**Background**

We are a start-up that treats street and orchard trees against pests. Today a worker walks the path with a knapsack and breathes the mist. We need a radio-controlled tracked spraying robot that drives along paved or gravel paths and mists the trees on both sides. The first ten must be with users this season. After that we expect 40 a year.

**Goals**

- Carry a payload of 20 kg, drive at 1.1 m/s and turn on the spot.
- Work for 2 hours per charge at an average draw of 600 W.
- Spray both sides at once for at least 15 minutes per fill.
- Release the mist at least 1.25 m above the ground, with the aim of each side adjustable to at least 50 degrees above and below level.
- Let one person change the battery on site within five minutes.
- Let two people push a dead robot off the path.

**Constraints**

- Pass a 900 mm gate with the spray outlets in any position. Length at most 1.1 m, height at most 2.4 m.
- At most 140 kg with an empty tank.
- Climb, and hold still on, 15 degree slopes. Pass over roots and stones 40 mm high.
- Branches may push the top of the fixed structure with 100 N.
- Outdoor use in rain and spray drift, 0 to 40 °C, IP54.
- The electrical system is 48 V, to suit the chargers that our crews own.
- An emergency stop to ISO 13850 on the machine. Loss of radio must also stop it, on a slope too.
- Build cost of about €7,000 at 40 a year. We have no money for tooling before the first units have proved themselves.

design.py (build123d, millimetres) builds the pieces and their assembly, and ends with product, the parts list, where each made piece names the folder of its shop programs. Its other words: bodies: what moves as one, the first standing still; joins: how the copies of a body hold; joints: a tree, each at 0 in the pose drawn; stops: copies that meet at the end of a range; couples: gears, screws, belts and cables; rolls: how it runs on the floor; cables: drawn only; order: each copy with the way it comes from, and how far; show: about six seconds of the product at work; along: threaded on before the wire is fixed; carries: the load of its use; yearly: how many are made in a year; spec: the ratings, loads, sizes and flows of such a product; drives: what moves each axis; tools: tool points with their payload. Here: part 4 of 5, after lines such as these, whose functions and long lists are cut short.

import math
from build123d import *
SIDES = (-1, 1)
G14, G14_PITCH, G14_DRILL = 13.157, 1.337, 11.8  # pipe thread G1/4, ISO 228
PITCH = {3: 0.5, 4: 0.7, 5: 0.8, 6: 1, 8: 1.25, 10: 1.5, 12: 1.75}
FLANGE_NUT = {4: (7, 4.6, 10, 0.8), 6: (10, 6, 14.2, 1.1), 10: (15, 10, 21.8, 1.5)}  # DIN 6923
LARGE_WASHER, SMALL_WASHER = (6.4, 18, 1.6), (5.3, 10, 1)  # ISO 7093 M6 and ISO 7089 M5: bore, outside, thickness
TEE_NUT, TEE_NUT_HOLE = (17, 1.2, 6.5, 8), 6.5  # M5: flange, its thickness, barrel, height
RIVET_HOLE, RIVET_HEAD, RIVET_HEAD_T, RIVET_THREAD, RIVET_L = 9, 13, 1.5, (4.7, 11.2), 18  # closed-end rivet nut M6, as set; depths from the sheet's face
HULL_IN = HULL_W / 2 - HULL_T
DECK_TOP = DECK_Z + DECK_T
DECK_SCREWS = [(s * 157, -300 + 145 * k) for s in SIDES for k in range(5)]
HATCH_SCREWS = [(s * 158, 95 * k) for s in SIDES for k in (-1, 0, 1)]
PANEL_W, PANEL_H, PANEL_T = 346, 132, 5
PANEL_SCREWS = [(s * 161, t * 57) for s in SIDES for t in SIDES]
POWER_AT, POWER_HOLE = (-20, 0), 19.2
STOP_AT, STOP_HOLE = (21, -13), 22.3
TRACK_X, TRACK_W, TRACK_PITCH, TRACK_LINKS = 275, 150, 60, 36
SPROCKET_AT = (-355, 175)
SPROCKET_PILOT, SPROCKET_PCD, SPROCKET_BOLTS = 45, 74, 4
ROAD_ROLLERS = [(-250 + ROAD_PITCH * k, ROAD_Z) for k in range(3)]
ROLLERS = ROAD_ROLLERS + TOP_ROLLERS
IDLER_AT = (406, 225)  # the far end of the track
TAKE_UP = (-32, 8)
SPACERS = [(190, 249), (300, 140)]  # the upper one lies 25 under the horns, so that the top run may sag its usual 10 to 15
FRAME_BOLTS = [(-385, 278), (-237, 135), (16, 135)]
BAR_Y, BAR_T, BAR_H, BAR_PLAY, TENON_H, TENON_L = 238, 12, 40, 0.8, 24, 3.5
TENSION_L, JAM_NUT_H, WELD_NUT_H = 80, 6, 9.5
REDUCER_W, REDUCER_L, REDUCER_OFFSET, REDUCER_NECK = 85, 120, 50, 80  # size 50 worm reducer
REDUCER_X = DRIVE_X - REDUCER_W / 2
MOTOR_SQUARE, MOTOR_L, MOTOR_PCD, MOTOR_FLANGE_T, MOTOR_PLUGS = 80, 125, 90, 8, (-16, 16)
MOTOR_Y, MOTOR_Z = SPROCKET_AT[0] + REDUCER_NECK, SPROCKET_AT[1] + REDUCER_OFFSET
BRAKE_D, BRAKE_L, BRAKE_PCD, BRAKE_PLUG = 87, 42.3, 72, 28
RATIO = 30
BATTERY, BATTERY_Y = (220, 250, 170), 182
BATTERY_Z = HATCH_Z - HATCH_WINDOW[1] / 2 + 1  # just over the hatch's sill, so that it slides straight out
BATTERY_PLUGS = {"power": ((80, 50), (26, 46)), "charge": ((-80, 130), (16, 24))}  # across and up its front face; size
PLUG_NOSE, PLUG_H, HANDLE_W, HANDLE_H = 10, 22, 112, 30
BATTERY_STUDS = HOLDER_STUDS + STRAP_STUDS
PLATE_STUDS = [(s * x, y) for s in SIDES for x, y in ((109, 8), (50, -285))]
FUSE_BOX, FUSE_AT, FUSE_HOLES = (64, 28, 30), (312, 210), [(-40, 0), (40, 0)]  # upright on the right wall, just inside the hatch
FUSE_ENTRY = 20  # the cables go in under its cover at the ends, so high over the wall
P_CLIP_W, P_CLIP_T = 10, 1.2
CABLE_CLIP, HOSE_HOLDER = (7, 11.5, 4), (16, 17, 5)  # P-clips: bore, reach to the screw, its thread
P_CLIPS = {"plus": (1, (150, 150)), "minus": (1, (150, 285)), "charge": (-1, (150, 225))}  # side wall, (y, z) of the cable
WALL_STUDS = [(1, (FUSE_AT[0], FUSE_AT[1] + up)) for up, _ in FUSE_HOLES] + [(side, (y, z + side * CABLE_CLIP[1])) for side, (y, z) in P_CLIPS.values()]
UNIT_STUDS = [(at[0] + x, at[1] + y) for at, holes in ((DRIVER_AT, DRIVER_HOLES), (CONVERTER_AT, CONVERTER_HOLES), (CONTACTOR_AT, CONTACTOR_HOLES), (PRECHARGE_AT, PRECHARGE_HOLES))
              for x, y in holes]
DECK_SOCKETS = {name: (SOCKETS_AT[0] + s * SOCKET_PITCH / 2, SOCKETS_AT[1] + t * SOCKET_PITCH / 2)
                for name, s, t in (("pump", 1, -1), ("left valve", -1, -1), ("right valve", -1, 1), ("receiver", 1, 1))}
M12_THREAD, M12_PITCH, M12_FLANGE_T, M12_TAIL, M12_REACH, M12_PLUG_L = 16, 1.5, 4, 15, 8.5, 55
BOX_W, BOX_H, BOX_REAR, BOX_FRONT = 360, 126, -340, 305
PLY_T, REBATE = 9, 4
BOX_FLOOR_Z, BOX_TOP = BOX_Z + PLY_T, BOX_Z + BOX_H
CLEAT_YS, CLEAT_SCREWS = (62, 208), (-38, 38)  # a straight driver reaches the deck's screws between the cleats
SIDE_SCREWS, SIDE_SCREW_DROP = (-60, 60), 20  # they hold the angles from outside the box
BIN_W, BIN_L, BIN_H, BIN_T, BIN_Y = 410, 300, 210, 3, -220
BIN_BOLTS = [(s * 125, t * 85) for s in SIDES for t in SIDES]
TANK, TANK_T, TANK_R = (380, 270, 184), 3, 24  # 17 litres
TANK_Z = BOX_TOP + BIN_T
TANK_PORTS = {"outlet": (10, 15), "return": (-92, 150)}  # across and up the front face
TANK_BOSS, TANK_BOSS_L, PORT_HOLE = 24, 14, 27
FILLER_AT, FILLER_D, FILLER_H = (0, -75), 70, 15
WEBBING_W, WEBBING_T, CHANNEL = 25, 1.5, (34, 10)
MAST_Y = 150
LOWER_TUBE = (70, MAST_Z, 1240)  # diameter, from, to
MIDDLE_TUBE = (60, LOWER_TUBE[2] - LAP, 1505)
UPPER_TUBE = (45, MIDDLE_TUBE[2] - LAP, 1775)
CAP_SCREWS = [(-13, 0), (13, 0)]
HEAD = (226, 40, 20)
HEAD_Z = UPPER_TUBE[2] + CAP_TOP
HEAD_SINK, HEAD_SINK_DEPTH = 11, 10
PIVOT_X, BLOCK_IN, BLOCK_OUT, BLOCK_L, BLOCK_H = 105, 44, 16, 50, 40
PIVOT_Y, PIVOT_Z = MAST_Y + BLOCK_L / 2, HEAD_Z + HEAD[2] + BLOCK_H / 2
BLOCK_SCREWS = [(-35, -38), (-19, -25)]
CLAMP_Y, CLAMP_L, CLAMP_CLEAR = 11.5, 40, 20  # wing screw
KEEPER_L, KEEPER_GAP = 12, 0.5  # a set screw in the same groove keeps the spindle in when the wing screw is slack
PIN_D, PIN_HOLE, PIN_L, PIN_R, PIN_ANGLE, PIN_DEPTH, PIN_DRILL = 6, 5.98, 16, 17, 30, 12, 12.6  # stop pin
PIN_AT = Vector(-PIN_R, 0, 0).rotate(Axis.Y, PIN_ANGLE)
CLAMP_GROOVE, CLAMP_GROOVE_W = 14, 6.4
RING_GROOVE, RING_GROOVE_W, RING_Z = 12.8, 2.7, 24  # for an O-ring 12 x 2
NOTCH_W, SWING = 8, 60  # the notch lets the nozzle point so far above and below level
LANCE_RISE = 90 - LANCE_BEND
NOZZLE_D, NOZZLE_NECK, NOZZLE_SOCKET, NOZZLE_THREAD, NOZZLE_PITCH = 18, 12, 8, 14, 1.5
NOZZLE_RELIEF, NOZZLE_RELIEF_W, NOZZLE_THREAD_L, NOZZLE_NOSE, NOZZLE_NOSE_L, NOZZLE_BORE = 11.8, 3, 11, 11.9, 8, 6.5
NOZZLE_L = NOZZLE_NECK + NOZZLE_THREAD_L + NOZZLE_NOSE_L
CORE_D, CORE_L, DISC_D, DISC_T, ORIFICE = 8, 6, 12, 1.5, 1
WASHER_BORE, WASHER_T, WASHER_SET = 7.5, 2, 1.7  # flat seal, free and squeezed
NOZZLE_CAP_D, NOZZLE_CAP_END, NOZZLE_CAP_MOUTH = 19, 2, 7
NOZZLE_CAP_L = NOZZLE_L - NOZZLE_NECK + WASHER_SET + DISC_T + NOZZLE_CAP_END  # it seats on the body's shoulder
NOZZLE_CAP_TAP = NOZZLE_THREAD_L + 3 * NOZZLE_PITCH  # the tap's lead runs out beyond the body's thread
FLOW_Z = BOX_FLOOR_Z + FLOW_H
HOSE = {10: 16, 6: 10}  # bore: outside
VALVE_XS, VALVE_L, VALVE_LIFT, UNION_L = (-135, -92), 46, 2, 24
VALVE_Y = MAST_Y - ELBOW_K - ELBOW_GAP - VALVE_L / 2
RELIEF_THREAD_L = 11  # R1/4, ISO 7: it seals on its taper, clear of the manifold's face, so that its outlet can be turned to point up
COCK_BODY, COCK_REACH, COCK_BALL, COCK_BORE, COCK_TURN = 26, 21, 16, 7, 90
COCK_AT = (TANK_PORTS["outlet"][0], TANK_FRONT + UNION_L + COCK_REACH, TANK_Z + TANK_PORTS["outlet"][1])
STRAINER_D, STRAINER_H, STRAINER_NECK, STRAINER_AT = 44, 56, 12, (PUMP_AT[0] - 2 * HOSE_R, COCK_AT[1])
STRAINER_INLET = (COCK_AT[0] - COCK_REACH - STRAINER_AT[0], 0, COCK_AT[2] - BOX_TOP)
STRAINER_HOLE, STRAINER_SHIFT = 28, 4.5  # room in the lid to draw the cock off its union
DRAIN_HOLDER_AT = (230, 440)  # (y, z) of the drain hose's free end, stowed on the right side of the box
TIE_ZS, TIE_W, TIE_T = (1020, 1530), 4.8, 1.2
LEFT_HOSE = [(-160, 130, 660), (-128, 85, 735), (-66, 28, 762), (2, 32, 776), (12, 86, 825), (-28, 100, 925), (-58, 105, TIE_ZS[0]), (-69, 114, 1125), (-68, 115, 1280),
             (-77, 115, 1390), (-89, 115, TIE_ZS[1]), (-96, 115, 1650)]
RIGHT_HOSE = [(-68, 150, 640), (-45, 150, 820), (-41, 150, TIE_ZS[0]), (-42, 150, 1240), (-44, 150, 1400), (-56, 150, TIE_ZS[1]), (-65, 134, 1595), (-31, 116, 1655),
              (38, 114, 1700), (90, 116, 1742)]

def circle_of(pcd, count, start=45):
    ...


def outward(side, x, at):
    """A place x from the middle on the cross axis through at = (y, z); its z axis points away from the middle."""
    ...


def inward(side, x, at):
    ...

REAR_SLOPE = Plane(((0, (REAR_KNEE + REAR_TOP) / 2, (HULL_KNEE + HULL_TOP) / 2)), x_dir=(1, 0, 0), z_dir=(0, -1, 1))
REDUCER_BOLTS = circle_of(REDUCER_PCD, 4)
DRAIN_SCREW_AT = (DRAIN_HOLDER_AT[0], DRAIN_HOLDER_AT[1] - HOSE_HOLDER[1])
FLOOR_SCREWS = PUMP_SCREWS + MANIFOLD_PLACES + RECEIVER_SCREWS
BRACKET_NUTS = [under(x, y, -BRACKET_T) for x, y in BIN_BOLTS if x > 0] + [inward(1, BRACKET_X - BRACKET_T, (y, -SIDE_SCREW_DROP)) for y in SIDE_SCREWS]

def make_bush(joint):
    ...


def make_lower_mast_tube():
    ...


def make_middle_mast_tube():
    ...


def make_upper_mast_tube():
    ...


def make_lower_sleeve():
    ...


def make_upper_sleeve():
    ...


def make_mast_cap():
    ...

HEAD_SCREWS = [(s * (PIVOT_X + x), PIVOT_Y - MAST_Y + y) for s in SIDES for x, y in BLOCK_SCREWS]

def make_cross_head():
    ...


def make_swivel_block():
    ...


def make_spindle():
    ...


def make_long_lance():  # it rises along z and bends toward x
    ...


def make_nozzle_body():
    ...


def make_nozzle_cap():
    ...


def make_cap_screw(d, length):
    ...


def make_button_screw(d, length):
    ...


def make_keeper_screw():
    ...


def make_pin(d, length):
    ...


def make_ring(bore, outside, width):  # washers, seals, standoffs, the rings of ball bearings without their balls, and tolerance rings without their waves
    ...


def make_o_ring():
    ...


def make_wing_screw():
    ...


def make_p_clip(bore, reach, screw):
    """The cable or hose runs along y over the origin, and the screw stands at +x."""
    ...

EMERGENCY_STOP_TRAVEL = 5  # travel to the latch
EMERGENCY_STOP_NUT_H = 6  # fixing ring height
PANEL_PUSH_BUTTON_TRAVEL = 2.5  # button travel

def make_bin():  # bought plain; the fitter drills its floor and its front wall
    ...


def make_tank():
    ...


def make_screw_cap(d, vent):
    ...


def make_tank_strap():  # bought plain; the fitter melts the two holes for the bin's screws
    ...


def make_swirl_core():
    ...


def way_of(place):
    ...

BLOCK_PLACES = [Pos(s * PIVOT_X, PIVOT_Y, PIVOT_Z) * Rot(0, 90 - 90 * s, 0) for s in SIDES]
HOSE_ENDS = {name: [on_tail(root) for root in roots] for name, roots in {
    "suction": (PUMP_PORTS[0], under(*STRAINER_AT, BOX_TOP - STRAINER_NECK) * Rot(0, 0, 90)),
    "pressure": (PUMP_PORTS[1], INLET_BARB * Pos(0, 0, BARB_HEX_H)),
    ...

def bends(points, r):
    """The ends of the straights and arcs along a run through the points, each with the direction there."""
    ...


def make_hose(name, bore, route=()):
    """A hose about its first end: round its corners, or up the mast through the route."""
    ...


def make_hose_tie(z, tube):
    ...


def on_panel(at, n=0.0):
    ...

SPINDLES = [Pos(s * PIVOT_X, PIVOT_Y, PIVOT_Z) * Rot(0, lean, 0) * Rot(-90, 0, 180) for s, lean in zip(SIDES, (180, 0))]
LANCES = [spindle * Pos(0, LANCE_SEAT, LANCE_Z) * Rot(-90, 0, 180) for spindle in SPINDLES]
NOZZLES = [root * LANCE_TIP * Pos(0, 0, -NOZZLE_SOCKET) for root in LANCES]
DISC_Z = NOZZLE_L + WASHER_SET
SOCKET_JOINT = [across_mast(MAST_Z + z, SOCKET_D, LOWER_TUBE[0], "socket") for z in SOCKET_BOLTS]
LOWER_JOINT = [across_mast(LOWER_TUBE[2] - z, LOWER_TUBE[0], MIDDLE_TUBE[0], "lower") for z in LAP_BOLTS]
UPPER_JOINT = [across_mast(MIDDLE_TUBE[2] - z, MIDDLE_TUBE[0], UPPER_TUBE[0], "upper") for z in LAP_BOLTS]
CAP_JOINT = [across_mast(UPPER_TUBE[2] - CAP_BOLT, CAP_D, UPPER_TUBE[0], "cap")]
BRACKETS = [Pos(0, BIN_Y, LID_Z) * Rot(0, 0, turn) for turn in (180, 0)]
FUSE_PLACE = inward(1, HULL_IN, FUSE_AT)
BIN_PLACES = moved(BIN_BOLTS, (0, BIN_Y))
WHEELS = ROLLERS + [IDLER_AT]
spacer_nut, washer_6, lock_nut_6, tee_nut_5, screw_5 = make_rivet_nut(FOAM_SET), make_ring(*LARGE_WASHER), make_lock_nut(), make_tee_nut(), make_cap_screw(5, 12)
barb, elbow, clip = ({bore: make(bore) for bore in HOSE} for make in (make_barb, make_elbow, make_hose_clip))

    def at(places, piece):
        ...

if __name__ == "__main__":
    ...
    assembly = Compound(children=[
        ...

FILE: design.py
        Pos(HOSE_ENDS["pressure"][0].position) * make_hose("pressure", 10),  # Pressure hose-1
        Pos(HOSE_ENDS["return"][0].position) * make_hose("return", 6),  # Return hose-1
        Pos(HOSE_ENDS["drain"][0].position) * make_hose("drain", 10),  # Drain hose-1
        outward(1, BOX_W / 2, DRAIN_HOLDER_AT) * make_p_clip(*HOSE_HOLDER),  # Hose holder-1
        outward(1, BOX_W / 2 + 2 * P_CLIP_T, DRAIN_SCREW_AT) * screw_5,  # Hose holder screw-1
        inward(1, BOX_W / 2 - PLY_T, DRAIN_SCREW_AT) * tee_nut_5,  # Side tee nut-1

        Pos(HOSE_ENDS["left"][0].position) * make_hose("left", 10, LEFT_HOSE),  # Left spray hose-1
        Pos(HOSE_ENDS["right"][0].position) * make_hose("right", 6, RIGHT_HOSE),  # Right spray hose-1
        *at([end * Pos(0, 0, 9) * Rot(0, 0, 90) for name in ("suction", "pressure", "left", "drain") for end in HOSE_ENDS[name]], clip[10]),  # Large hose clip
        *at([end * Pos(0, 0, 9) * Rot(0, 0, 90) for name in ("return", "right") for end in HOSE_ENDS[name]], clip[6]),  # Small hose clip
        Pos(0, MAST_Y, TIE_ZS[0]) * make_hose_tie(TIE_ZS[0], LOWER_TUBE),  # Lower hose tie-1
        Pos(0, MAST_Y, TIE_ZS[1]) * make_hose_tie(TIE_ZS[1], UPPER_TUBE),  # Upper hose tie-1

        Pos(0, BIN_Y, BOX_TOP) * make_bin(),  # Bin-1
        *at([Pos(x, y, TANK_Z + WEBBING_T + LARGE_WASHER[2]) for x, y in BIN_PLACES], make_button_screw(6, 25)),  # Bin screw
        Pos(0, BIN_Y, TANK_Z) * make_tank(),  # Tank-1
        Pos(FILLER_AT[0], BIN_Y + FILLER_AT[1], TANK_Z + TANK[2] + FILLER_H) * make_screw_cap(FILLER_D, 2),  # Tank cap-1
        *at([Pos(s * BIN_BOLTS[-1][0], BIN_Y, TANK_Z) for s in SIDES], make_tank_strap()),  # Tank strap

        Pos(0, MAST_Y, LOWER_TUBE[1]) * make_lower_mast_tube(),  # Lower mast tube-1
        Pos(0, MAST_Y, LOWER_TUBE[2]) * make_lower_sleeve(),  # Lower sleeve-1
        Pos(0, MAST_Y, MIDDLE_TUBE[1]) * make_middle_mast_tube(),  # Middle mast tube-1
        Pos(0, MAST_Y, MIDDLE_TUBE[2]) * make_upper_sleeve(),  # Upper sleeve-1
        Pos(0, MAST_Y, UPPER_TUBE[1]) * make_upper_mast_tube(),  # Upper mast tube-1
        Pos(0, MAST_Y, UPPER_TUBE[2]) * make_mast_cap(),  # Mast cap-1
        *at([bush for bush, _, _ in SOCKET_JOINT], make_bush("socket")),  # Socket bush
        *at([bush for bush, _, _ in LOWER_JOINT], make_bush("lower")),  # Lower mast bush
        *at([bush for bush, _, _ in UPPER_JOINT], make_bush("upper")),  # Upper mast bush
        *at([bush for bush, _, _ in CAP_JOINT], make_bush("cap")),  # Cap bush
        *at([head for _, head, _ in SOCKET_JOINT], make_cap_screw(6, 90)),  # Socket bolt
        *at([head for _, head, _ in LOWER_JOINT], make_cap_screw(6, 80)),  # Lower mast bolt
        *at([head for _, head, _ in UPPER_JOINT], make_cap_screw(6, 70)),  # Upper mast bolt
        *at([head for _, head, _ in CAP_JOINT], make_cap_screw(6, 65)),  # Cap bolt
        *at([seat for _, _, seat in SOCKET_JOINT + LOWER_JOINT + UPPER_JOINT + CAP_JOINT], lock_nut_6),  # Mast nut
        Pos(0, MAST_Y, HEAD_Z) * make_cross_head(),  # Cross head-1
        *at([Pos(x, MAST_Y + y, HEAD_Z + HEAD[2] - HEAD_SINK_DEPTH) for x, y in CAP_SCREWS], make_cap_screw(6, 20)),  # Head screw
        *at(BLOCK_PLACES, make_swivel_block()),  # Swivel block
        *at([Pos(x, MAST_Y + y, PIVOT_Z + BLOCK_H / 2) for x, y in HEAD_SCREWS], make_cap_screw(6, 55)),  # Block screw
        *at([block * Pos(PIN_AT) * Pos(0, -PIN_DEPTH, 0) * Rot(-90, 0, 0) for block in BLOCK_PLACES], make_pin(PIN_D, PIN_L)),  # Stop pin
        *at([block * Pos(-CLAMP_GROOVE / 2 - CLAMP_L, -CLAMP_Y, 0) * Rot(0, -90, 0) for block in BLOCK_PLACES], make_wing_screw()),  # Wing screw
        *at([block * Pos(0, -CLAMP_Y, CLAMP_GROOVE / 2 + KEEPER_GAP + KEEPER_L) for block in BLOCK_PLACES], make_keeper_screw()),  # Keeper screw
        *at(SPINDLES, make_spindle()),  # Spindle
        *at([spindle * Pos(0, 0, -RING_Z) for spindle in SPINDLES], make_o_ring()),  # Spindle O-ring
        *at(LANCES, make_long_lance()),  # Long lance
        *at(NOZZLES, make_nozzle_body()),  # Nozzle body
        *at([nozzle * Pos(0, 0, NOZZLE_L - CORE_L) for nozzle in NOZZLES], make_swirl_core()),  # Swirl core
        *at([nozzle * Pos(0, 0, NOZZLE_L) for nozzle in NOZZLES], make_ring(WASHER_BORE, DISC_D, WASHER_T)),  # Nozzle seal
        *at([nozzle * Pos(0, 0, DISC_Z) for nozzle in NOZZLES], make_ring(ORIFICE, DISC_D, DISC_T)),  # Orifice disc
        *at([nozzle * Pos(0, 0, DISC_Z + DISC_T + NOZZLE_CAP_END - NOZZLE_CAP_L) for nozzle in NOZZLES], make_nozzle_cap()),  # Nozzle cap
    ])


# ---- The product

def thread(male, d, start, end, pitch=None):
    start, end = ([0, 0, v] if isinstance(v, (int, float)) else list(v) for v in (start, end))
    return {"male": male, "d": d, "pitch": pitch or PITCH[d], "from": start, "to": end}


def made(name, material, finish, **more):
    return {name: {"folder": name.lower().replace(" ", "_"), "material": material, "finish": finish, **more}}


def unit(sold_as, material, finish, grams, *threads, **more):
    return {"bought": sold_as, "material": material, "finish": finish, "grams": grams, **({"threads": list(threads)} if threads else {}), **more}


def flange_bolt(d, length, grams):
    return unit(f"hex flange bolt M{d} x {length}, class 8.8, zinc plated, DIN 6921, with a thread lock patch", "steel, class 8.8", "zinc steel", grams, thread(True, d, -2, -length))


def rivet_nut(head):
    return unit(f"closed-end rivet nut M6, {head}, steel, grip 0.5 to 3", "mild steel", "zinc steel", 6, thread(False, 6, -RIVET_THREAD[0], -RIVET_THREAD[1]), set=True)


def m12_pair(use, coding):
    """A socket in the deck and its cable plug."""
    return {f"{use} socket": unit(f"circular connector M12 {coding}, panel socket for M16 x 1.5, with O-ring, IP67", "brass, nickel plated", "nickel", 21,
                                  thread(True, M12_THREAD, 0, -M12_TAIL, M12_PITCH), thread(False, 12, M12_FLANGE_T, M12_FLANGE_T - M12_REACH - 0.5, 1)),
            f"{use} plug": unit(f"circular cable plug M12 {coding}, straight, IP67", "PA6", "black plastic", 23, thread(True, 12, 0, -M12_REACH, 1))}


def flange_nut(d, grams):
    return unit(f"serrated flange nut M{d}, class 8, zinc plated, DIN 6923", "steel, class 8", "zinc steel", grams, thread(False, d, 0, FLANGE_NUT[d][1]))


def pipe(male, start, end):
    return thread(male, G14, start, end, G14_PITCH)


def hose(bore, finish, grams, length):
    return unit(f"braided EPDM spray hose {bore} x {HOSE[bore]}, 20 bar, {length} mm long", "rubber EPDM", finish, grams, tube=HOSE[bore])


STEEL, BLACK, TAN, PALE = "structural steel S355", "#141516 paint", "#a9814f paint", "#d6d6d0 paint"
ALU, SHEET_ALU, STAINLESS = "aluminium 6061-T6", "aluminium 5052-H32", "stainless steel 304"
GREY, ANODISED_BLACK, BLACK_ZINC = "#a8acb0 paint", "#1e1f21 anodised", "#2a2b2d passivated plating"
REDUCER = "worm gearbox reducer size 50, 30:1, 84 N m, hollow shaft 25"
MOTOR = "brushless motor 80 mm, 48 V, 750 W, 3000 rpm, 2.4 N m, with Hall sensors and encoder"
BRAKE = "spring-applied brake 4 N m, 12 V, 20 W, bore 14, 87 x 42.3, with steel friction flange"
STOP = "emergency stop button 22 mm, 40 mm head, twist release, 2 NC 10 A, IP65"
VALVE = "solenoid valve 2/2 for water, G1/4, closed at rest, 12 V 8 W, 7 bar, IP65"
POWER = "panel push button 19 mm, latching, flush, 5 A, IP65"
CHARGE = "GX aviation connector, 20 mm panel socket, 2 pins, 10 A, with gasket and sealing cap"
ISOLATOR = "battery isolator switch 60 V 100 A, M8 studs, rear mount in a 22 mm panel hole, IP65"
COIL_FUSE = "panel fuse holder 6 x 30 with 2 A fuse, IP65"
PACK = "LiFePO4 battery 48 V 30 Ah with protection board, thermistor, handle, and keyed touch-proof plugs for 80 A and for its fused charge port"
FILTER = "snap-in inlet filter 148 x 148 with louvres and mat, IP54"
COCK = "three-way ball valve, L bore, two G1/4 ports and a 10 mm hose tail, 10 bar"
STRAINER = "suction strainer with screw cap and lift-out basket, 50 mesh, R1/4 and hose 10 mm"
DRAIN_PLUG = "condensation drain plug M12 x 1.5, IP66"
WATER_TANK = "water tank 17 litres with vented cap and two G1/4 bosses"

pieces = {
    **made("Hull tub", STEEL, BLACK), **made("Rear wall", STEEL, BLACK), **made("Front wall", STEEL, BLACK),
    **made("Deck", ALU, BLACK), **made("Deck gasket", "foam", "black foam"),
    **made("Switch panel", SHEET_ALU, "#3c3e41 paint"), **made("Panel gasket", "foam", "black foam"),
    **made("Battery hatch", SHEET_ALU, BLACK), **made("Hatch gasket", "foam", "black foam"),
    **made("Inner frame", STEEL, BLACK), **made("Outer frame", STEEL, BLACK),
    **made("Roller", "acetal (POM)", "black plastic"), **made("Idler", "acetal (POM)", "black plastic"),
    **made("Roller axle", "free-cutting steel 11SMnPb30", BLACK_ZINC), **made("Idler axle", "free-cutting steel 11SMnPb30", BLACK_ZINC),
    **made("Frame spacer", ALU, ANODISED_BLACK), **made("Idler ring", "free-cutting steel 11SMnPb30", "zinc steel"),
    **made("Idler fork", STEEL, BLACK_ZINC), **made("Tension bar", STEEL, BLACK),
    **made("Sprocket", STEEL, BLACK), **made("Sprocket hub", "steel C45", BLACK_ZINC),
    **made("Shaft end cap", STEEL, "zinc steel"), **made("Drive shaft", "steel C45", "zinc steel"), **made("Drive housing", ALU, ANODISED_BLACK),
    **made("Equipment plate", SHEET_ALU, "aluminium"), **made("Battery tray", SHEET_ALU, "aluminium"), **made("Battery holder", SHEET_ALU, "aluminium"),
    **made("Battery pad", "foam", "black foam"), **made("Control board", "FR4", "green"),
    **made("Box floor", "plywood", TAN), **made("Left box side", "plywood", TAN), **made("Right box side", "plywood", TAN), **made("Box end", "plywood", TAN),
    **made("Rear lid", "plywood", PALE), **made("Middle lid", "plywood", PALE), **made("Front lid", "plywood", PALE), **made("Cleat", "acacia", "acacia"),
    **made("Lid bracket", SHEET_ALU, "aluminium"),
    **made("Manifold", ALU, "anodised aluminium"), **made("Foot plate", STEEL, GREY), **made("Foot socket", STEEL, GREY),
    **made("Lower mast tube", "aluminium 6063-T6", "anodised aluminium"), **made("Middle mast tube", "aluminium 6063-T6", "anodised aluminium"),
    **made("Upper mast tube", "aluminium 6063-T6", "anodised aluminium"),
    **made("Lower sleeve", ALU, ANODISED_BLACK), **made("Upper sleeve", ALU, "anodised aluminium"),
    **made("Socket bush", STAINLESS, "stainless steel"), **made("Lower mast bush", STAINLESS, "stainless steel"), **made("Upper mast bush", STAINLESS, "stainless steel"),
    **made("Cap bush", STAINLESS, "stainless steel"),
    **made("Mast cap", ALU, "anodised aluminium"), **made("Cross head", ALU, ANODISED_BLACK), **made("Swivel block", ALU, "anodised aluminium"),
    **made("Spindle", STAINLESS, "stainless steel"), **made("Long lance", STAINLESS, "stainless steel"),
    **made("Nozzle body", "brass C360", "brass", threads=[thread(True, NOZZLE_THREAD, NOZZLE_NECK + NOZZLE_RELIEF_W, NOZZLE_NECK + NOZZLE_THREAD_L, NOZZLE_PITCH)]),
    **made("Nozzle cap", "brass C360", "brass", threads=[thread(False, NOZZLE_THREAD, 0, NOZZLE_CAP_TAP, NOZZLE_PITCH)]),

    "Track": unit("corded rubber track 150 x 60 x 36 links", "rubber", "black rubber", 7000),
    "Reducer case": unit(REDUCER, "aluminium", "#8d9296 paint", 2000,
                         *[thread(False, 8, (s * REDUCER_W / 2, y, z), (s * (REDUCER_W / 2 - 16), y, z)) for s in SIDES for y, z in REDUCER_BOLTS],
                         *[thread(False, 6, (x, REDUCER_NECK, REDUCER_OFFSET + z), (x, REDUCER_NECK - 12, REDUCER_OFFSET + z)) for x, z in circle_of(MOTOR_PCD, 4)]),
    "Reducer wheel": unit(REDUCER, "bronze on cast iron", "bronze", 1050),
    "Reducer worm": unit(REDUCER, "hardened steel", "bright steel", 450),
    "Motor stator": unit(MOTOR, "aluminium, iron and copper", "black paint", 1900, *[thread(False, 4, (x, y, -MOTOR_L), (x, y, 12 - MOTOR_L)) for x, y in circle_of(BRAKE_PCD, 3, -90)]),
    "Motor rotor": unit(MOTOR, "steel and magnets", "bright steel", 750),
    "Brake body": unit(BRAKE, "mild steel", "zinc steel", 1083),
    "Brake disc": unit(BRAKE, "steel hub, aluminium disc with linings", "black linings", 80),
    "Wheel bearing outer ring": {"bought": "BEARING 6004"}, "Wheel bearing inner ring": {"bought": "BEARING 6004"},  # all bearings are the sealed kind, 2RS
    "Drive bearing outer ring": {"bought": "BEARING 6205"}, "Drive bearing inner ring": {"bought": "BEARING 6205"},
    "Tolerance ring": unit("tolerance ring AN 42 x 12, stainless", "stainless spring steel 301", "stainless steel", 4, flexible=True),
    "Axle circlip": unit("shaft circlip DIN 471 20 x 1.2, groove 19 x 1.3", "spring steel", "blackened spring steel", 1.3, flexible=True),
    "Shaft circlip": unit("shaft circlip DIN 471 25 x 1.2, groove 23.9 x 1.3", "spring steel", "blackened spring steel", 1.8, flexible=True),
    "Housing circlip": unit("bore circlip DIN 472 52 x 2, groove 55 x 2.15", "spring steel", "blackened spring steel", 8.8, flexible=True),
    "Shaft seal": unit("rotary shaft seal 35 x 52 x 7, type AS, nbr", "rubber", "black rubber", 18),
    "Reducer key": unit("parallel key DIN6885 A 8 x 7 x 50, steel C45", "steel C45", "bright steel", 21),
    "Hub key": unit("parallel key DIN6885 A 8 x 7 x 32, steel C45", "steel C45", "bright steel", 13),
    **{name: unit("large or penny washer ISO7093 M6, 18 x 1.6, zinc steel", "mild steel", "zinc steel", 2.8) for name in ("Large washer", "Strap washer", "Side washer")},
    **{name: flange_bolt(10, 30, 33) for name in ("Inner axle bolt", "Outer axle bolt", "Idler lock bolt", "Shaft end bolt")},
    "Frame bolt": flange_bolt(10, 20, 27.6), "Sprocket bolt": flange_bolt(8, 20, 17.1),
    "Frame nut": flange_nut(10, 13), "Floor nut": flange_nut(6, 3.8), **{name: flange_nut(4, 1.5) for name in ("Unit nut", "Wall nut", "Fan nut")},
    "Rim nut": rivet_nut("flat head"), "Panel nut": rivet_nut("spacer head 4 mm"), "Hatch nut": rivet_nut("spacer head 4 mm"),
    "Fork nut": unit("square weld nut DIN 928 M12", "mild steel", "zinc steel", 18, thread(False, 12, 0, WELD_NUT_H)),
    **{name: unit("tee nut M5 x 8, four prongs, steel", "mild steel", "zinc steel", 2.7, thread(False, 5, TEE_NUT[1] - TEE_NUT[3], TEE_NUT[1])) for name in ("Floor tee nut", "Side tee nut")},
    "Wing screw": unit("wing screw M6 x 40, DIN 316, black", STAINLESS, "blackened steel", 18, thread(True, 6, -CLAMP_L, 0)),
    # Machine screws that have no lock nut, serrated nut or patch go in with medium thread lock, except the wing and tension screws.
    **{name: {"bought": size, "finish": "stainless steel"} for name, size in {  # stainless, where rain and spray reach
        "Panel screw": "ISO7380 M6x20", "Deck screw": "ISO7380 M6x20", "Hatch screw": "ISO7380 M6x20", "Bin screw": "ISO7380 M6x25", "Lid screw": "WOOD 3.5x25",
        "Side screw": "ISO7380 M6x20", "Bracket nut": "CLINCH M6", "Receiver screw": "ISO4762 M5x12", "Hose holder screw": "ISO4762 M5x12", "Fan stud": "STUD M4x16", "Isolator screw": "ISO7380 M3x8",
        "Pump screw": "ISO4762 M5x16", "Manifold screw": "ISO4762 M5x50", "Manifold washer": "ISO7089 M5", "Reducer screw": "ISO4762 M8x35",
        "Foot stud": "STUD M6x20", "Box stud": "STUD M6x30", "Foot nut": "ISO7040 M6", "Box nut": "ISO7040 M6",
        "Socket bolt": "ISO4762 M6x90", "Lower mast bolt": "ISO4762 M6x80", "Upper mast bolt": "ISO4762 M6x70", "Cap bolt": "ISO4762 M6x65", "Mast nut": "ISO7040 M6",
        "Head screw": "ISO4762 M6x20", "Block screw": "ISO4762 M6x55", "Keeper screw": "ISO4026 M6x12", "Stop pin": "ISO2338 6x16"}.items()},
    **{name: {"bought": size} for name, size in {
        "Floor stud": "STUD M6x16", "Wall stud": "STUD M4x12", "Unit stud": "STUD M4x12", "Board standoff": "STANDOFF M3x12",
        "Board screw": "ISO7380 M3x8", "Tension screw": "ISO4017 M12x80", "Thrust nut": "ISO4035 M12", "Motor screw": "ISO4762 M6x20", "Brake screw": "ISO4762 M4x50",
        "Spindle O-ring": "ORING 12x2"}.items()},

    "Battery": unit(PACK, "lithium cells in a plastic case", "#1c3f7a plastic", 13000),
    "Battery plug": unit(PACK, "PC", "red plastic", 45), "Charge plug": unit(PACK, "PC", "black plastic", 10),
    "Motor driver": unit("dual brushless motor driver 48 V, 2 x 50 A, RS-485, with enable input", "aluminium", ANODISED_BLACK, 1100),
    "Converter": unit("DC-DC converter 48 V to 12 V 30 A, potted, with input fuse, inrush limiter and enable input", "aluminium", "aluminium", 320),
    "Precharge unit": unit("precharge module 48 V, 22 ohm, with contactor coil output, potted", "PBT-GF30", "black plastic", 60),
    "Hull fan": unit("roof fan 92 mm, 12 V 4 W, 90 m3/h, with hood and guard, IP54", "PBT-GF30", "black plastic", 200),
    "Inlet filter": unit(FILTER, "ABS", "black plastic", 110), "Filter mat": unit(FILTER, "felt", "white felt", 6),
    "Contactor": unit("sealed DC contactor 100 A, 48 V coil with suppressor", "PBT-GF30", "black plastic", 300),
    "Main fuse": unit("bolt-down fuse 58 V 60 A in its covered holder", "PA6", "black plastic", 70),
    "Radio receiver": unit("radio receiver 2.4 GHz, nine channels, 5 V, potted, with cable, IP67", "ABS", "black plastic", 35),
    **m12_pair("Pump", "T, 4 pins, 12 A"), **m12_pair("Valve", "A, 4 pins, 4 A"), **m12_pair("Radio", "B, 5 pins, 4 A"),
    "Battery meter": unit("snap-in battery meter 8 to 70 V, 95 x 29, with gasket, IP65", "ABS", "white plastic", 30),
    "Power button": unit(POWER, "stainless steel 304", "stainless steel", 21.6, thread(True, 19, 0, -16, 1)),
    "Power button cap": unit(POWER, "stainless steel 304", "stainless steel", 3.6),
    "Power button nut": unit(POWER, "nickel brass", "nickel", 4.2, thread(False, 19, -PANEL_T, -PANEL_T - 3, 1)),
    "Charging socket": unit(CHARGE, "zinc", "nickel", 24, thread(True, 20, -0.5, -12, 1)),
    "Charging socket nut": unit(CHARGE, "brass", "nickel", 3, thread(False, 20, 0, 3, 1)),
    "Isolator": unit(ISOLATOR, "PA6", "black plastic", 110, thread(True, 22, 0, 5, 1.5), thread(False, 3, 10, 3)),
    "Isolator knob": unit(ISOLATOR, "PA6", "black plastic", 7),
    "Isolator nut": unit(ISOLATOR, "PA6", "black plastic", 3, thread(False, 22, 0, 5, 1.5)),
    "Coil fuse": unit(COIL_FUSE, "bakelite", "black plastic", 12, thread(True, 15, -0.5, -12, 1)),
    "Coil fuse nut": unit(COIL_FUSE, "PA6", "black plastic", 1, thread(False, 15, 0, 3, 1)),
    "Emergency stop button body": unit(STOP, "PA6", "black plastic", 14, thread(True, 22, -13, -0.5, 1.5)),
    "Emergency stop button head": unit(STOP, "PA6", "red plastic", 14),
    "Emergency stop button nut": unit(STOP, "PA6", "grey plastic", 4, thread(False, 22, -PANEL_T - EMERGENCY_STOP_NUT_H, -PANEL_T, 1.5)),
    "Emergency stop button contacts": unit(STOP, "PA6", "grey plastic", 28),
    "Drain plug": unit(DRAIN_PLUG, "PA6", "black plastic", 3, thread(True, 12, 0, -10, 1.5)),
    "Drain plug nut": unit(DRAIN_PLUG, "PA6", "black plastic", 0.7, thread(False, 12, 0, 4, 1.5)),
    "Cable clip": unit("nylon P-clip 7 mm, 10 wide, M4, black", "PA6", "black plastic", 0.7, flexible=True),
    "Hose holder": unit("nylon P-clip 16 mm, 10 wide, M5, black", "PA6", "black plastic", 1.5, flexible=True),

    "Bin": unit("stacking bin 410 x 300 x 210, UV-stabilised", "PP", "#0b84e0 plastic", 1150),
    "Tank": unit(WATER_TANK, "HDPE", "white plastic", 1200, thread(True, FILLER_D, (*FILLER_AT, TANK[2] + 3), (*FILLER_AT, TANK[2] + FILLER_H), 4),
                 *[pipe(False, (x, TANK[1] / 2, z), (x, TANK[1] / 2 - TANK_BOSS_L, z)) for x, z in TANK_PORTS.values()]),
    "Tank cap": unit(WATER_TANK, "HDPE", "black plastic", 25, thread(False, FILLER_D, -12, 0, 4)),
    **{name: unit("cam buckle strap 25 x 1000", "fabric", "black fabric", 60) for name in ("Tank strap", "Battery strap")},
    "Diaphragm pump": unit("diaphragm pump 12 V 55 W, 5 L/min, with 6 bar pressure switch, hose 10 mm, IP65", "PA6", "black plastic", 700),
    "Three-way cock body": unit(COCK, "PP", "black plastic", 40, pipe(False, (0, -COCK_REACH, 0), (0, 10.5 - COCK_REACH, 0)), pipe(False, (-COCK_REACH, 0, 0), (10.5 - COCK_REACH, 0, 0))),
    "Three-way cock ball": unit(COCK, "PP", "black plastic", 8),
    "Strainer": unit(STRAINER, "PP", "grey plastic", 45, pipe(True, STRAINER_INLET, Vector(STRAINER_INLET) + (9, 0, 0)), thread(True, STRAINER_D, STRAINER_H - 12, STRAINER_H, 3)),
    "Strainer cap": unit(STRAINER, "PP", "grey plastic", 14, thread(False, STRAINER_D, -12, 0, 3)),
    "Relief valve": unit("relief valve R1/4, set to 5 bar, hose 6 mm", "brass", "brass", 110, pipe(True, 0, -RELIEF_THREAD_L)),  # it bypasses what the nozzles leave, so the pump runs steadily
    # The G1/4 threads seal on bonded seals and the strainer's cap on its own washer; the R threads are tapered and go in with sealing tape, but are drawn straight
    "Bonded seal": unit("bonded seal G 1/4, 13.74 x 20.57 x 2.03, nitrile", "steel with a rubber NBR lip", "zinc steel", 2.2),
    "Union": unit("three-piece union R1/4, male both ends, brass", "brass", "brass", 70, pipe(True, 0, -9), pipe(True, UNION_L, UNION_L + 9)),
    "Solenoid valve body": unit(VALVE, "brass", "brass", 300, *[pipe(False, (0, s * VALVE_L / 2, 0), (0, s * (VALVE_L / 2 - 10.5), 0)) for s in SIDES]),
    "Solenoid valve plunger": unit(VALVE, "stainless steel 430 with an EPDM seat", "stainless steel", 15),
    "Large hose barb": unit("hose barb fitting G1/4, hose 10 mm, straight, brass", "brass", "brass", 24, pipe(True, 0, -8)),
    "Small hose barb": unit("brass hose tail G1/4 x 6, long pattern", "brass", "brass", 20, pipe(True, 0, -8)),
    "Large elbow": unit("elbow hose barb fitting R1/4, hose 10 mm, brass", "brass", "brass", 34, pipe(True, 0, -11)),
    "Small elbow": unit("brass elbow hose tail R1/4 x 6, long pattern", "brass", "brass", 30, pipe(True, 0, -11)),
    "Suction hose": hose(10, "#ef8a30 rubber", 44, 290), "Pressure hose": hose(10, "#ef8a30 rubber", 18, 115), "Return hose": hose(6, "#8f918c rubber", 17, 280),
    "Drain hose": hose(10, "black rubber", 71, 470),
    "Left spray hose": hose(10, "#ef8a30 rubber", 245, 1615), "Right spray hose": hose(6, "#8f918c rubber", 94, 1515),
    "Large hose clip": unit("worm-drive hose clip 12 to 20 mm, stainless", "stainless steel 304", "stainless steel", 6),
    "Small hose clip": unit("worm-drive hose clip 8 to 12 mm, stainless", "stainless steel 304", "stainless steel", 5),
    "Lower hose tie": unit("cable tie 4.8 x 370, nylon, 220 N", "PA6", "white plastic", 2, flexible=True),
    "Upper hose tie": unit("cable tie 4.8 x 370, nylon, 220 N", "PA6", "white plastic", 2, flexible=True),
    "Swirl core": unit("swirl core 8 mm for hollow-cone nozzles, two ways of 1 mm, 80 degree cone", "ceramic", "white ceramic", 1),
    "Nozzle seal": unit("flat seal 7.5 x 12 x 2, EPDM", "rubber EPDM", "black rubber", 0.2),
    "Orifice disc": unit("ceramic orifice disc 12 mm, orifice 1.0 mm", "ceramic", "white ceramic", 0.6),
}


def some(piece, count, first=1):
    return [f"{piece}-{k}" for k in range(first, first + count)]


def share(piece, n, count):
    """The copies of a piece that belong to side n (1 left, 2 right), of count a side."""
    return some(piece, count, (n - 1) * count + 1)


def put(copies, way=None, travel=None, **more):
    return {"put": [copies] if isinstance(copies, str) else copies, **({"from": list(way), "travel": travel} if way else {}), **more}


TOP, BELOW, REAR, FRONT = (0, 0, 1), (0, 0, -1), (0, -1, 0), (0, 1, 0)
PANEL_OUT, PANEL_IN = tuple(REAR_SLOPE.z_dir), tuple(-REAR_SLOPE.z_dir)
bodies, joints, couples, stops, drives = {"frame": ["Hull tub-1"]}, [], [], [], []
RIVET_NUTS = {"Hull tub-1": some("Rim nut", len(DECK_SCREWS)), "Rear wall-1": some("Panel nut", len(PANEL_SCREWS)), "Front wall-1": some("Hatch nut", len(HATCH_SCREWS))}
FLOOR_STUDS, DECK_PINS = some("Floor stud", len(PLATE_STUDS + BATTERY_STUDS)), some("Foot stud", 4) + some("Box stud", 4) + some("Fan stud", 4)

# The hull's walls are MIG-welded into the tub, and the seams ground flush under the gaskets; the mast's socket is welded onto its plate.
# The box is glued with waterproof glue on bare wood: its rebates and the cleats' seats are masked from the paint.
joins = [["Rear wall-1", "Hull tub-1", "weld"], ["Front wall-1", "Hull tub-1", "weld"], ["Foot socket-1", "Foot plate-1", "weld"],
         *[[c, sheet, "stake"] for sheet, nuts in RIVET_NUTS.items() for c in nuts], *[[c, "Hull tub-1", "press"] for c in FLOOR_STUDS + some("Wall stud", len(WALL_STUDS))],
         *[[c, "Equipment plate-1", "press"] for c in some("Unit stud", len(UNIT_STUDS)) + some("Board standoff", 4)], *[[c, "Deck-1", "press"] for c in DECK_PINS],
         *[[c, "Battery holder-1", "glue"] for c in some("Battery pad", 2)], ["Battery meter-1", "Switch panel-1", "snap"], ["Inlet filter-1", "Battery hatch-1", "snap"],
         *[[c, f"Lid bracket-{n}", "press"] for n in (1, 2) for c in share("Bracket nut", n, len(BRACKET_NUTS))],
         *[[side, other, "glue"] for side in ("Left box side-1", "Right box side-1") for other in ("Box floor-1", "Box end-1", "Box end-2")],
         *[[end, "Box floor-1", "glue"] for end in some("Box end", 2)], *[[c, f"{side} box side-1", "glue"] for n, side in enumerate(("Left", "Right"), 1) for c in share("Cleat", n, len(CLEAT_YS))],
         ["Lower hose tie-1", "Lower mast tube-1", "tie"], ["Upper hose tie-1", "Upper mast tube-1", "tie"],
         *[[c, "Tank-1", "tie"] for c in some("Tank strap", 2)], ["Battery strap-1", "Battery-1", "tie"]]  # the straps lie open until their load is in, and are then buckled, not knotted
HOSES = {"Suction hose-1": share("Large hose clip", 1, 2), "Pressure hose-1": share("Large hose clip", 2, 2), "Left spray hose-1": share("Large hose clip", 3, 2),
         "Return hose-1": share("Small hose clip", 1, 2), "Right spray hose-1": share("Small hose clip", 2, 2), "Drain hose-1": ["Large hose clip-7"]}
joins += [[c, name, "clamp"] for name, clips in HOSES.items() for c in clips]

joins += [[name, fitting, "clamp"] for name, fittings in {
    "Suction hose-1": ("Diaphragm pump-1", "Strainer-1"), "Pressure hose-1": ("Diaphragm pump-1", "Large hose barb-1"), "Left spray hose-1": some("Large elbow", 2),
    "Return hose-1": ("Small hose barb-1", "Relief valve-1"), "Right spray hose-1": some("Small elbow", 2), "Drain hose-1": ["Three-way cock body-1"]}.items() for fitting in fittings]

# The rivet nuts are set after the hull is painted.
order = [put("Hull tub-1"), put(FLOOR_STUDS, BELOW, 25), *[put(f"Wall stud-{k}", (s, 0, 0), 20) for k, (s, _) in enumerate(WALL_STUDS, 1)],
         put("Rear wall-1", REAR, 150), put("Front wall-1", FRONT, 150), *[put(nuts, way, 25) for nuts, way in zip(RIVET_NUTS.values(), (TOP, PANEL_OUT, FRONT))]]
drive_steps, track_steps, head_steps = [], [], []

for n, s, side in zip((1, 2), SIDES, ("left", "right")):
    out, back = (s, 0, 0), (-s, 0, 0)
    rollers, axles, clips = (share(piece, n, len(ROLLERS)) for piece in ("Roller", "Roller axle", "Axle circlip"))
    outers, inners = (share(f"Wheel bearing {ring} ring", n, 2 * len(WHEELS)) for ring in ("outer", "inner"))
    springs, lock_bolts = share("Tolerance ring", n, 2 * len(WHEELS)), share("Idler lock bolt", n, 2)
    rings, thrust, lance_name = share("Idler ring", n, 2), share("Thrust nut", n, 2), f"Long lance-{n}"
    inner_bolts = share("Inner axle bolt", n, len(ROLLERS + SPACERS))
    one = lambda *names: [f"{name}-{n}" for name in names]

    bodies[f"{side} sprocket"] = one("Sprocket", "Sprocket hub", "Drive shaft", "Hub key", "Reducer key", "Reducer wheel", "Drive bearing inner ring", "Shaft circlip", "Shaft end cap",
                                     "Shaft end bolt") + share("Sprocket bolt", n, SPROCKET_BOLTS)
    bodies[f"{side} rotor"] = one("Motor rotor", "Reducer worm", "Brake disc")
    bodies[f"{side} fork"] = one("Idler fork", "Fork nut", "Idler axle") + lock_bolts + rings + inners[-2:]
    bodies[f"{side} idler wheel"] = one("Idler") + outers[-2:] + springs[-2:]
    bodies[f"{side} screw"] = one("Tension screw") + thrust
    bodies[f"{side} sprayer"] = one("Spindle", "Spindle O-ring", "Nozzle body", "Swirl core", "Nozzle seal", "Orifice disc", "Nozzle cap") + [lance_name]
    bodies[f"{side} plunger"] = one("Solenoid valve plunger")
    aim = (-SWING - s * LANCE_RISE, SWING - s * LANCE_RISE)  # the nozzle from 60 degrees down to 60 up
    joints += [
        {"name": f"{side} drive", "type": "hinge", "on": "frame", "moves": f"{side} sprocket", "at": [s * TRACK_X, *SPROCKET_AT], "axis": [-1, 0, 0]},
        {"name": f"{side} motor", "type": "hinge", "on": "frame", "moves": f"{side} rotor", "at": [s * REDUCER_X, MOTOR_Y, MOTOR_Z], "axis": [0, 1, 0]},
        {"name": f"{side} take-up", "type": "slide", "on": "frame", "moves": f"{side} fork", "at": [s * TRACK_X, *IDLER_AT], "axis": [0, 1, 0], "range": list(TAKE_UP),
         "holds_by": [lock_bolts[1], f"Outer frame-{n}"]},  # the lock bolts are slackened before it moves, but have no joint of their own
        {"name": f"{side} idler", "type": "hinge", "on": f"{side} fork", "moves": f"{side} idler wheel", "at": [s * TRACK_X, *IDLER_AT], "axis": [-1, 0, 0]},
        {"name": f"{side} tension screw", "type": "hinge", "on": "frame", "moves": f"{side} screw", "at": [s * TRACK_X, BAR_Y, IDLER_AT[1]], "axis": [0, -1, 0],
         "range": [mm * 360 / PITCH[12] for mm in TAKE_UP]},
        {"name": f"{side} lance", "type": "hinge", "on": "frame", "moves": f"{side} sprayer", "at": [s * PIVOT_X, PIVOT_Y, PIVOT_Z], "axis": [0, -s, 0], "range": list(aim),
         "holds_by": one("Wing screw", "Spindle")},
        {"name": f"{side} valve", "type": "slide", "on": "frame", "moves": f"{side} plunger", "at": [VALVE_XS[n - 1], VALVE_Y, FLOW_Z], "axis": [0, 0, 1], "range": [0, VALVE_LIFT]}]
    couples += [{"follows": f"{side} motor", "drive": f"{side} drive", "ratio": RATIO, "between": one("Reducer worm", "Reducer wheel"), "unit": True},
                {"follows": f"{side} idler", "drive": f"{side} drive", "between": one("Idler", "Sprocket"), "belt": f"Track-{n}"},
                {"follows": f"{side} take-up", "drive": f"{side} tension screw", "ratio": PITCH[12] / 360, "between": one("Fork nut", "Tension screw")}]
    stops += [{"joint": f"{side} take-up", "at": mm, "between": [lock_bolts[1], f"Outer frame-{n}"]} for mm in TAKE_UP]
    stops += [{"joint": f"{side} lance", "at": angle, "between": one("Spindle", "Stop pin")} for angle in aim]
    # 2.4 N m x 30 x 0.72 at the sprocket, twice that for seconds; 100 rpm is 1.1 m/s. The track slips at about 57 N m, below the reducer's rating.
    drives += [{"joint": f"{side} drive", "by": one("Motor stator", "Motor rotor"), "rated": 50, "peak": 100, "speed": 600, "brake": True},
               {"joint": f"{side} valve", "by": one("Solenoid valve body", "Solenoid valve plunger"), "rated": 10, "peak": 10, "speed": 100}]
    joins += [[*one("Fork nut", "Idler fork"), "weld"], [*one("Shaft seal", "Drive housing"), "press"], [*one("Drive bearing outer ring", "Drive housing"), "press"],
              [*one("Drive bearing inner ring", "Drive shaft"), "press"], [*one("Stop pin", "Swivel block"), "press"], [lance_name, f"Spindle-{n}", "weld"], [lance_name, f"Nozzle body-{n}", "solder"]]
    joins += [[springs[j], other, "press"] for k, wheel in enumerate(rollers + one("Idler")) for j in (2 * k, 2 * k + 1) for other in (wheel, outers[j])]

    def with_bearings(wheel, k):
        return [put(wheel), *[put(copies, way, 20) for j, way in ((2 * k, back), (2 * k + 1, out)) for copies in (springs[j], [outers[j], inners[j]])]]

    def inner_bolt(k):
        return put(inner_bolts[k], path=[[-s * 45, 0, 0], [0, -800, 0]] if k < len(ROAD_ROLLERS) else [[-s * 90, 0, 0], [0, -80, 0], [0, 0, 260]])

    # The inner frame, the drive housing and the bolts through the hull's wall are bedded on liquid gasket, which has no piece
    order += [put(one("Inner frame"), out, 30), put(share("Frame bolt", n, len(FRAME_BOLTS)), out, 35), put(share("Frame nut", n, len(FRAME_BOLTS)), path=[[-s * 70, 0, 0], [0, 120, 0], [0, 0, 260]])]
    for k, (wheel, place) in enumerate(zip(rollers, ROLLERS)):
        name = f"{side} road roller {k + 1}" if place in ROAD_ROLLERS else f"{side} top roller {k + 1 - len(ROAD_ROLLERS)}"
        bodies[f"{name} wheel"] = [wheel] + outers[2 * k:2 * k + 2] + springs[2 * k:2 * k + 2]
        joints.append({"name": name, "type": "hinge", "on": "frame", "moves": f"{name} wheel", "at": [s * TRACK_X, *place], "axis": [-1, 0, 0]})
        couples.append({"follows": name, "drive": f"{side} drive", "between": [wheel, f"Sprocket-{n}"], "belt": f"Track-{n}"})
        order += [{"group": name, "steps": [*with_bearings(wheel, k), put(axles[k], back, 130), put(clips[k], out, 25)]}, put(f"@{name}", out, 60), inner_bolt(k)]
    order += [*[step for k, spacer in enumerate(share("Frame spacer", n, len(SPACERS)), len(ROLLERS)) for step in (put(spacer, out, 60), inner_bolt(k))],
              {"group": f"{side} final drive", "steps": [
                  put(one("Drive housing")), put(one("Drive bearing outer ring", "Drive bearing inner ring"), out, 40), put(one("Housing circlip"), out, 25), put(one("Shaft seal"), out, 15),
                  put(one("Drive shaft"), out, 180), put(one("Shaft circlip"), back, 150), put(one("Reducer key", "Hub key"), (0, 0, -s), 15)]},
              put(f"@{side} final drive", path=[[-s * 126, 0, 0], [0, 200, 0], [-s * 50, 0, 0], [0, 0, 300]])]
    drive_steps += [{"group": f"{side} gearmotor", "steps": [
        put(one("Reducer case", "Reducer wheel", "Reducer worm")), put(one("Motor stator", "Motor rotor"), FRONT, 50), put(share("Motor screw", n, 4), FRONT, 130),
        put(one("Brake body", "Brake disc"), FRONT, 45), put(share("Brake screw", n, 3), FRONT, 60)]},
        put(f"@{side} gearmotor", path=[[-s * 92, 0, 0], [0, 0, 15], [0, 200, 0], [0, 0, 300]]), put(share("Reducer screw", n, 4), out, 80)]
    track_steps += [
        put(one("Sprocket hub"), out, 60), put(one("Sprocket"), path=[[s * 20, 0, 0], [0, -30, 30], [s * 100, 0, 0]]), put(share("Sprocket bolt", n, SPROCKET_BOLTS), out, 35),
        put(one("Shaft end cap"), out, 20), put(one("Shaft end bolt"), out, 40),
        {"group": f"{side} idler with bearings", "steps": [*with_bearings(f"Idler-{n}", len(ROLLERS)), put(rings[0], back, 20), put(rings[1], out, 20)]},
        {"group": f"{side} take-up unit", "steps": [
            put(one("Idler fork")), put(one("Fork nut"), REAR, 20), put(f"@{side} idler with bearings", FRONT, 120), put(one("Idler axle"), back, 180)]},
        {"group": f"{side} tensioner", "steps": [put(one("Tension bar")), put(one("Tension screw"), REAR, 90), put(thrust[0], FRONT, 80), put(thrust[1], FRONT, 80), put(f"@{side} take-up unit", FRONT, 40)]},
        put(f"@{side} tensioner", out, 180), put(lock_bolts[0], path=[[-s * 40, 0, 0], [0, 80, 0]]),
        put(one("Track"), in_place="wound"),  # it is endless, and is levered over the wheels with the idler drawn back
        put(one("Outer frame"), out, 30), put(share("Outer axle bolt", n, len(ROLLERS + SPACERS)) + lock_bolts[1:], out, 40)]
    jet = tuple(way_of(NOZZLES[n - 1]))
    head_steps += [
        {"group": f"{side} spray lance", "steps": [
            put(one("Spindle")), put(lance_name, way_of(LANCES[n - 1]), 20), put(one("Nozzle body"), jet, 20), put(one("Swirl core"), jet, 15), put(one("Nozzle seal"), jet, 10),
            put(one("Orifice disc"), jet, 10), put(one("Nozzle cap"), jet, 30), put(one("Spindle O-ring"), REAR, 15)]},
        {"group": f"{side} swivel", "steps": [
            put(one("Swivel block")), put(one("Stop pin"), FRONT, 15), put(f"{('Large', 'Small')[n - 1]} elbow-2", REAR, 20), put(f"@{side} spray lance", FRONT, 40),
            put(one("Keeper screw"), (0, 0, s), 25), put(one("Wing screw"), back, 60)]},
        put(f"@{side} swivel", TOP, 30), put(share("Block screw", n, len(BLOCK_SCREWS)), TOP, 65)]

bodies["stop head"] = ["Emergency stop button head-1"]
joints.append({"name": "stop button", "type": "slide", "on": "frame", "moves": "stop head", "at": list(on_panel(STOP_AT).position), "axis": list(PANEL_IN), "range": [0, EMERGENCY_STOP_TRAVEL],
               "holds_by": ["Emergency stop button body-1", "Emergency stop button head-1"]})  # its latch is inside the unit, and the twist that frees it has no joint

bodies["power cap"] = ["Power button cap-1"]
joints.append({"name": "power button", "type": "slide", "on": "frame", "moves": "power cap", "at": list(on_panel(POWER_AT).position), "axis": list(PANEL_IN), "range": [0, PANEL_PUSH_BUTTON_TRAVEL],
               "holds_by": ["Power button-1", "Power button cap-1"]})

bodies["cock handle"] = ["Three-way cock ball-1"]
joints.append({"name": "cock", "type": "hinge", "on": "frame", "moves": "cock handle", "at": list(COCK_AT), "axis": [0, 0, 1], "range": [-COCK_TURN, COCK_TURN],
               "holds_by": ["Three-way cock body-1", "Three-way cock ball-1"]})  # shut, spray, drain


def clipped(name):
    """A hose is led to its tails with its clips on it."""
    return [put(name, in_place="threaded"), put(HOSES[name], along=name)]


def bracket(n):
    """An angle with its clinch nuts."""
    nuts = [put(c, way_of(BRACKETS[n - 1] * place), 15) for c, place in zip(share("Bracket nut", n, len(BRACKET_NUTS)), BRACKET_NUTS)]
    return {"group": f"bracket {n}", "steps": [put(f"Lid bracket-{n}"), *nuts]}


def bolted(joint, count, first_nut):
    """The bushes, cross bolts and nuts of one joint of the mast."""
    return [put(some(f"{joint} bush", count), REAR, 80), put(some(f"{joint} bolt", count), REAR, 100), put(some("Mast nut", count, first_nut), FRONT, 20)]


SOCKETS, PLUGS = ([f"{name} {end}-{k}" for name, k in (("Pump", 1), ("Valve", 1), ("Valve", 2), ("Radio", 1))] for end in ("socket", "plug"))
order += [
    *drive_steps, *track_steps,
    put("Drain plug-1", BELOW, 20), put("Drain plug nut-1", path=[[0, 0, 15], [-60, 0, 0], [0, 0, 260]]),
    {"group": "equipment", "steps": [
        put("Equipment plate-1"), put(some("Unit stud", len(UNIT_STUDS)) + some("Board standoff", 4), BELOW, 20), put(["Motor driver-1", "Converter-1", "Contactor-1", "Precharge unit-1"], TOP, 20),
        put(some("Unit nut", len(UNIT_STUDS)), TOP, 70), put("Control board-1", TOP, 60), put(some("Board screw", 4), TOP, 20)]},
    put("@equipment", path=[[0, 0, 14], [0, 125, 0], [0, 0, 260]]), put(some("Floor nut", len(PLATE_STUDS)), TOP, 20),
    put("Main fuse-1", path=[[-30, 0, 0], [0, -100, 0], [-60, 0, 0], [0, 0, 200]]),
    *[put(f"Cable clip-{k}", path=[[-s * 70, 0, 0], [0, 0, 220]]) for k, (s, _) in enumerate(P_CLIPS.values(), 1)],
    *[put(f"Wall nut-{k}", path=[[-s * 70, 0, 0], [0, -40, 0], [0, 0, 220]]) for k, (s, _) in enumerate(WALL_STUDS, 1)],
    put("Battery tray-1", path=[[0, 0, 21], [0, 340, 0]]),
    {"group": "holder", "steps": [put("Battery holder-1"), put(some("Battery pad", 2), FRONT, 20)]}, put("@holder", TOP, 260), put(some("Floor nut", 2, 5), TOP, 20),
    put("Battery strap-1", in_place="threaded"), put(some("Strap washer", 2), TOP, 20), put(some("Floor nut", 2, 7), TOP, 20),
    {"group": "foot", "steps": [put("Foot plate-1"), put("Foot socket-1", TOP, 20)]},
    {"group": "deck", "steps": [
        put("Deck-1"), put(DECK_PINS, BELOW, 35), put(SOCKETS, TOP, 25), put("Hull fan-1", TOP, 20), put(some("Fan nut", 4), TOP, 60), put("@foot", TOP, 20), put(some("Foot nut", 4), TOP, 25)]},
    put("Deck gasket-1", TOP, 20), put("@deck", TOP, 40), put(some("Deck screw", len(DECK_SCREWS)), TOP, 30),
    # The deck's leads are plugged into the board through the panel's window, before the panel closes it.
    {"group": "panel", "steps": [
        put("Switch panel-1"), put(["Battery meter-1", "Charging socket-1", "Coil fuse-1"], PANEL_OUT, 55), put(["Power button-1", "Power button cap-1"], PANEL_OUT, 55),
        put("Isolator-1", PANEL_IN, 30), put("Isolator nut-1", PANEL_OUT, 20), put("Isolator knob-1", PANEL_OUT, 20), put("Isolator screw-1", PANEL_OUT, 25),
        put(["Emergency stop button body-1", "Emergency stop button head-1"], PANEL_OUT, 30),
        put([f"{name} nut-1" for name in ("Power button", "Charging socket", "Coil fuse", "Emergency stop button")], PANEL_IN, 50), put("Emergency stop button contacts-1", PANEL_IN, 30)]},
    put("Panel gasket-1", PANEL_OUT, 20), put("@panel", PANEL_OUT, 60), put(some("Panel screw", 4), PANEL_OUT, 25),
    {"group": "valves", "steps": [
        put("Manifold-1"), put(some("Union", 2), FRONT, 15), *[put([f"Solenoid valve {part}-{n}" for part in ("body", "plunger")], FRONT, 15) for n in (1, 2)],
        put(["Large elbow-1", "Small elbow-1"], FRONT, 15), put("Relief valve-1", REAR, 15), put("Bonded seal-2", (1, 0, 0), 15), put("Large hose barb-1", (1, 0, 0), 15)]},
    {"group": "box", "steps": [
        put("Box floor-1"), put(some("Floor tee nut", len(FLOOR_SCREWS)), BELOW, 15),
        put("Box end-1", REAR, 20), put("Box end-2", FRONT, 20), put("Left box side-1", (-1, 0, 0), 20), put("Right box side-1", (1, 0, 0), 20), put("Side tee nut-1", path=[[-45, 0, 0], [0, 0, 80]]),
        put("@valves", TOP, 130), put(some("Manifold washer", 2), TOP, 90), put(some("Manifold screw", 2), TOP, 130), put("Diaphragm pump-1", TOP, 130), put(some("Pump screw", 4), TOP, 130),
        put("Radio receiver-1", TOP, 130), put(some("Receiver screw", 2), TOP, 130), put(some("Cleat", 4), TOP, 40), *clipped("Pressure hose-1"), *clipped("Suction hose-1")]},
    put(some("Large washer", 4), TOP, 35), put("@box", TOP, 240), put(some("Large washer", 4, 5), TOP, 130), put(some("Box nut", 4), TOP, 130), put(PLUGS, TOP, 140),
    # Bin, tank, cock and strainer are built onto the rear lid on the bench. Its two hoses are then clipped on through the opening of the middle lid.
    {"group": "tank", "steps": [put("Tank-1"), put("Tank cap-1", TOP, 20)]},
    {"group": "cock", "steps": [put(["Three-way cock body-1", "Three-way cock ball-1"]), put("Strainer-1", (-1, 0, 0), 15), put("Strainer cap-1", TOP, 20)]},
    bracket(1), bracket(2),
    {"group": "tank unit", "steps": [
        put("Rear lid-1"), put("@bracket 1", BELOW, 20), put("@bracket 2", BELOW, 20), put("Bin-1", TOP, 20), put(some("Tank strap", 2), in_place="threaded"),
        put(some("Large washer", 4, 9), TOP, 20), put(some("Bin screw", 4), TOP, 35), put("@tank", TOP, 260),
        put(["Union-3", "Bonded seal-1"], FRONT, 30), put("Small hose barb-1", FRONT, 30), put("@cock", path=[[0, 2 * STRAINER_SHIFT + 0.5, 0], [0, 0, 100]])]},
    put("@tank unit", TOP, 60), *[put(share(name, n, len(SIDE_SCREWS)), (s, 0, 0), 30) for name in ("Side washer", "Side screw") for n, s in zip((1, 2), SIDES)],
    *clipped("Return hose-1"), *clipped("Drain hose-1"), put("Hose holder-1", along="Drain hose-1"), put("Hose holder screw-1", (1, 0, 0), 25),
    put("Middle lid-1", TOP, 120), put(some("Lid screw", 4), TOP, 35),
    {"group": "mast", "steps": [
        put("Lower mast tube-1"), put("Lower sleeve-1", TOP, 110), put("Middle mast tube-1", TOP, 120), *bolted("Lower mast", 2, 3),
        put("Upper sleeve-1", TOP, 110), put("Upper mast tube-1", TOP, 120), *bolted("Upper mast", 2, 5),
        put("Mast cap-1", TOP, 35), *bolted("Cap", 1, 7), put("Cross head-1", TOP, 20), put(some("Head screw", 2), TOP, 40), *head_steps]},
    put("@mast", TOP, 230), *bolted("Socket", 2, 1),
    *clipped("Left spray hose-1"), *clipped("Right spray hose-1"),
    put(["Lower hose tie-1", "Upper hose tie-1"], in_place="tied"), put("Front lid-1", path=[[0, 0, 10], [0, 200, 0]]), put(some("Lid screw", 4, 5), TOP, 35),
    put("Battery-1", FRONT, 320), put(["Battery plug-1", "Charge plug-1"], FRONT, 60),
    {"group": "hatch", "steps": [put("Battery hatch-1"), put(["Inlet filter-1", "Filter mat-1"], FRONT, 25)]},
    *[put(name, path=[[0, 20, 0], [0, 0, 260]]) for name in ("Hatch gasket-1", "@hatch")], put(some("Hatch screw", len(HATCH_SCREWS)), FRONT, 25)]


def lead(d, colour, *corners):
    """A cable along straight runs, bent at each corner to 3.3 diameters."""
    # Lugs, the plugs on board and driver, and the slack that lets panel and deck be laid aside are left out
    return {"d": d, "finish": f"{colour} rubber", "through": [["frame", [round(v, 2) for v in p], [round(v, 4) for v in w]] for p, w in bends([Vector(c) for c in corners], 3.3 * d)]}


def tops(at, places, z):
    return {name: Vector(at[0] + x, at[1] + y, z) for name, (x, y) in places.items()}


def level(point, z):
    return Vector(point.X, point.Y, z)


def arch(a, b, z, *between_them):
    """Up from one terminal, across at the height z, and down onto another."""
    return a, level(a, z), *[Vector(x, y, z) for x, y in between_them], level(b, z), b


def behind(at, up, *depths):
    """Points behind a panel fitting's terminal."""
    return [on_panel((at[0], at[1] + up), -depth).position for depth in depths]


def under_deck(name, x, z):
    """From a socket's tail to its plug on the board, between the motors at x and the height z."""
    tail_end = Vector(*DECK_SOCKETS[name], DECK_TOP - M12_TAIL)
    return tail_end, level(tail_end, 314), (x, -30, z), (x, -280, z), level(board[name], 190), board[name]


def over_deck(name, z):
    plug = Vector(*DECK_SOCKETS[name], DECK_TOP + M12_FLANGE_T + M12_PLUG_L - M12_REACH)
    return plug, level(plug, z)


def along_wall(name):
    """The run through a cable's clip, past the battery toward the rear."""
    side, (y, z) = P_CLIPS[name]
    return [Vector(side * (HULL_IN - P_CLIP_T - CABLE_CLIP[0] / 2), y + run, z) for run in (90, -50)]


def on_plug(name, across, up):
    """A point on the side of a battery plug, in halves of its width and height."""
    (x, z), (width, height) = BATTERY_PLUGS[name]
    return Vector(x + across * width / 2, BATTERY_Y + (BATTERY[1] + PLUG_H) / 2, BATTERY_Z + z + up * height / 2)


battery = {"plus": on_plug("power", 0.5, 1), "minus": on_plug("power", -0.5, 1), "charge": on_plug("charge", -1, 0)}
fuse = {name: (FUSE_PLACE * Pos(s * FUSE_BOX[0] / 2, 0, FUSE_ENTRY)).position for name, s in (("in", 1), ("out", -1))}
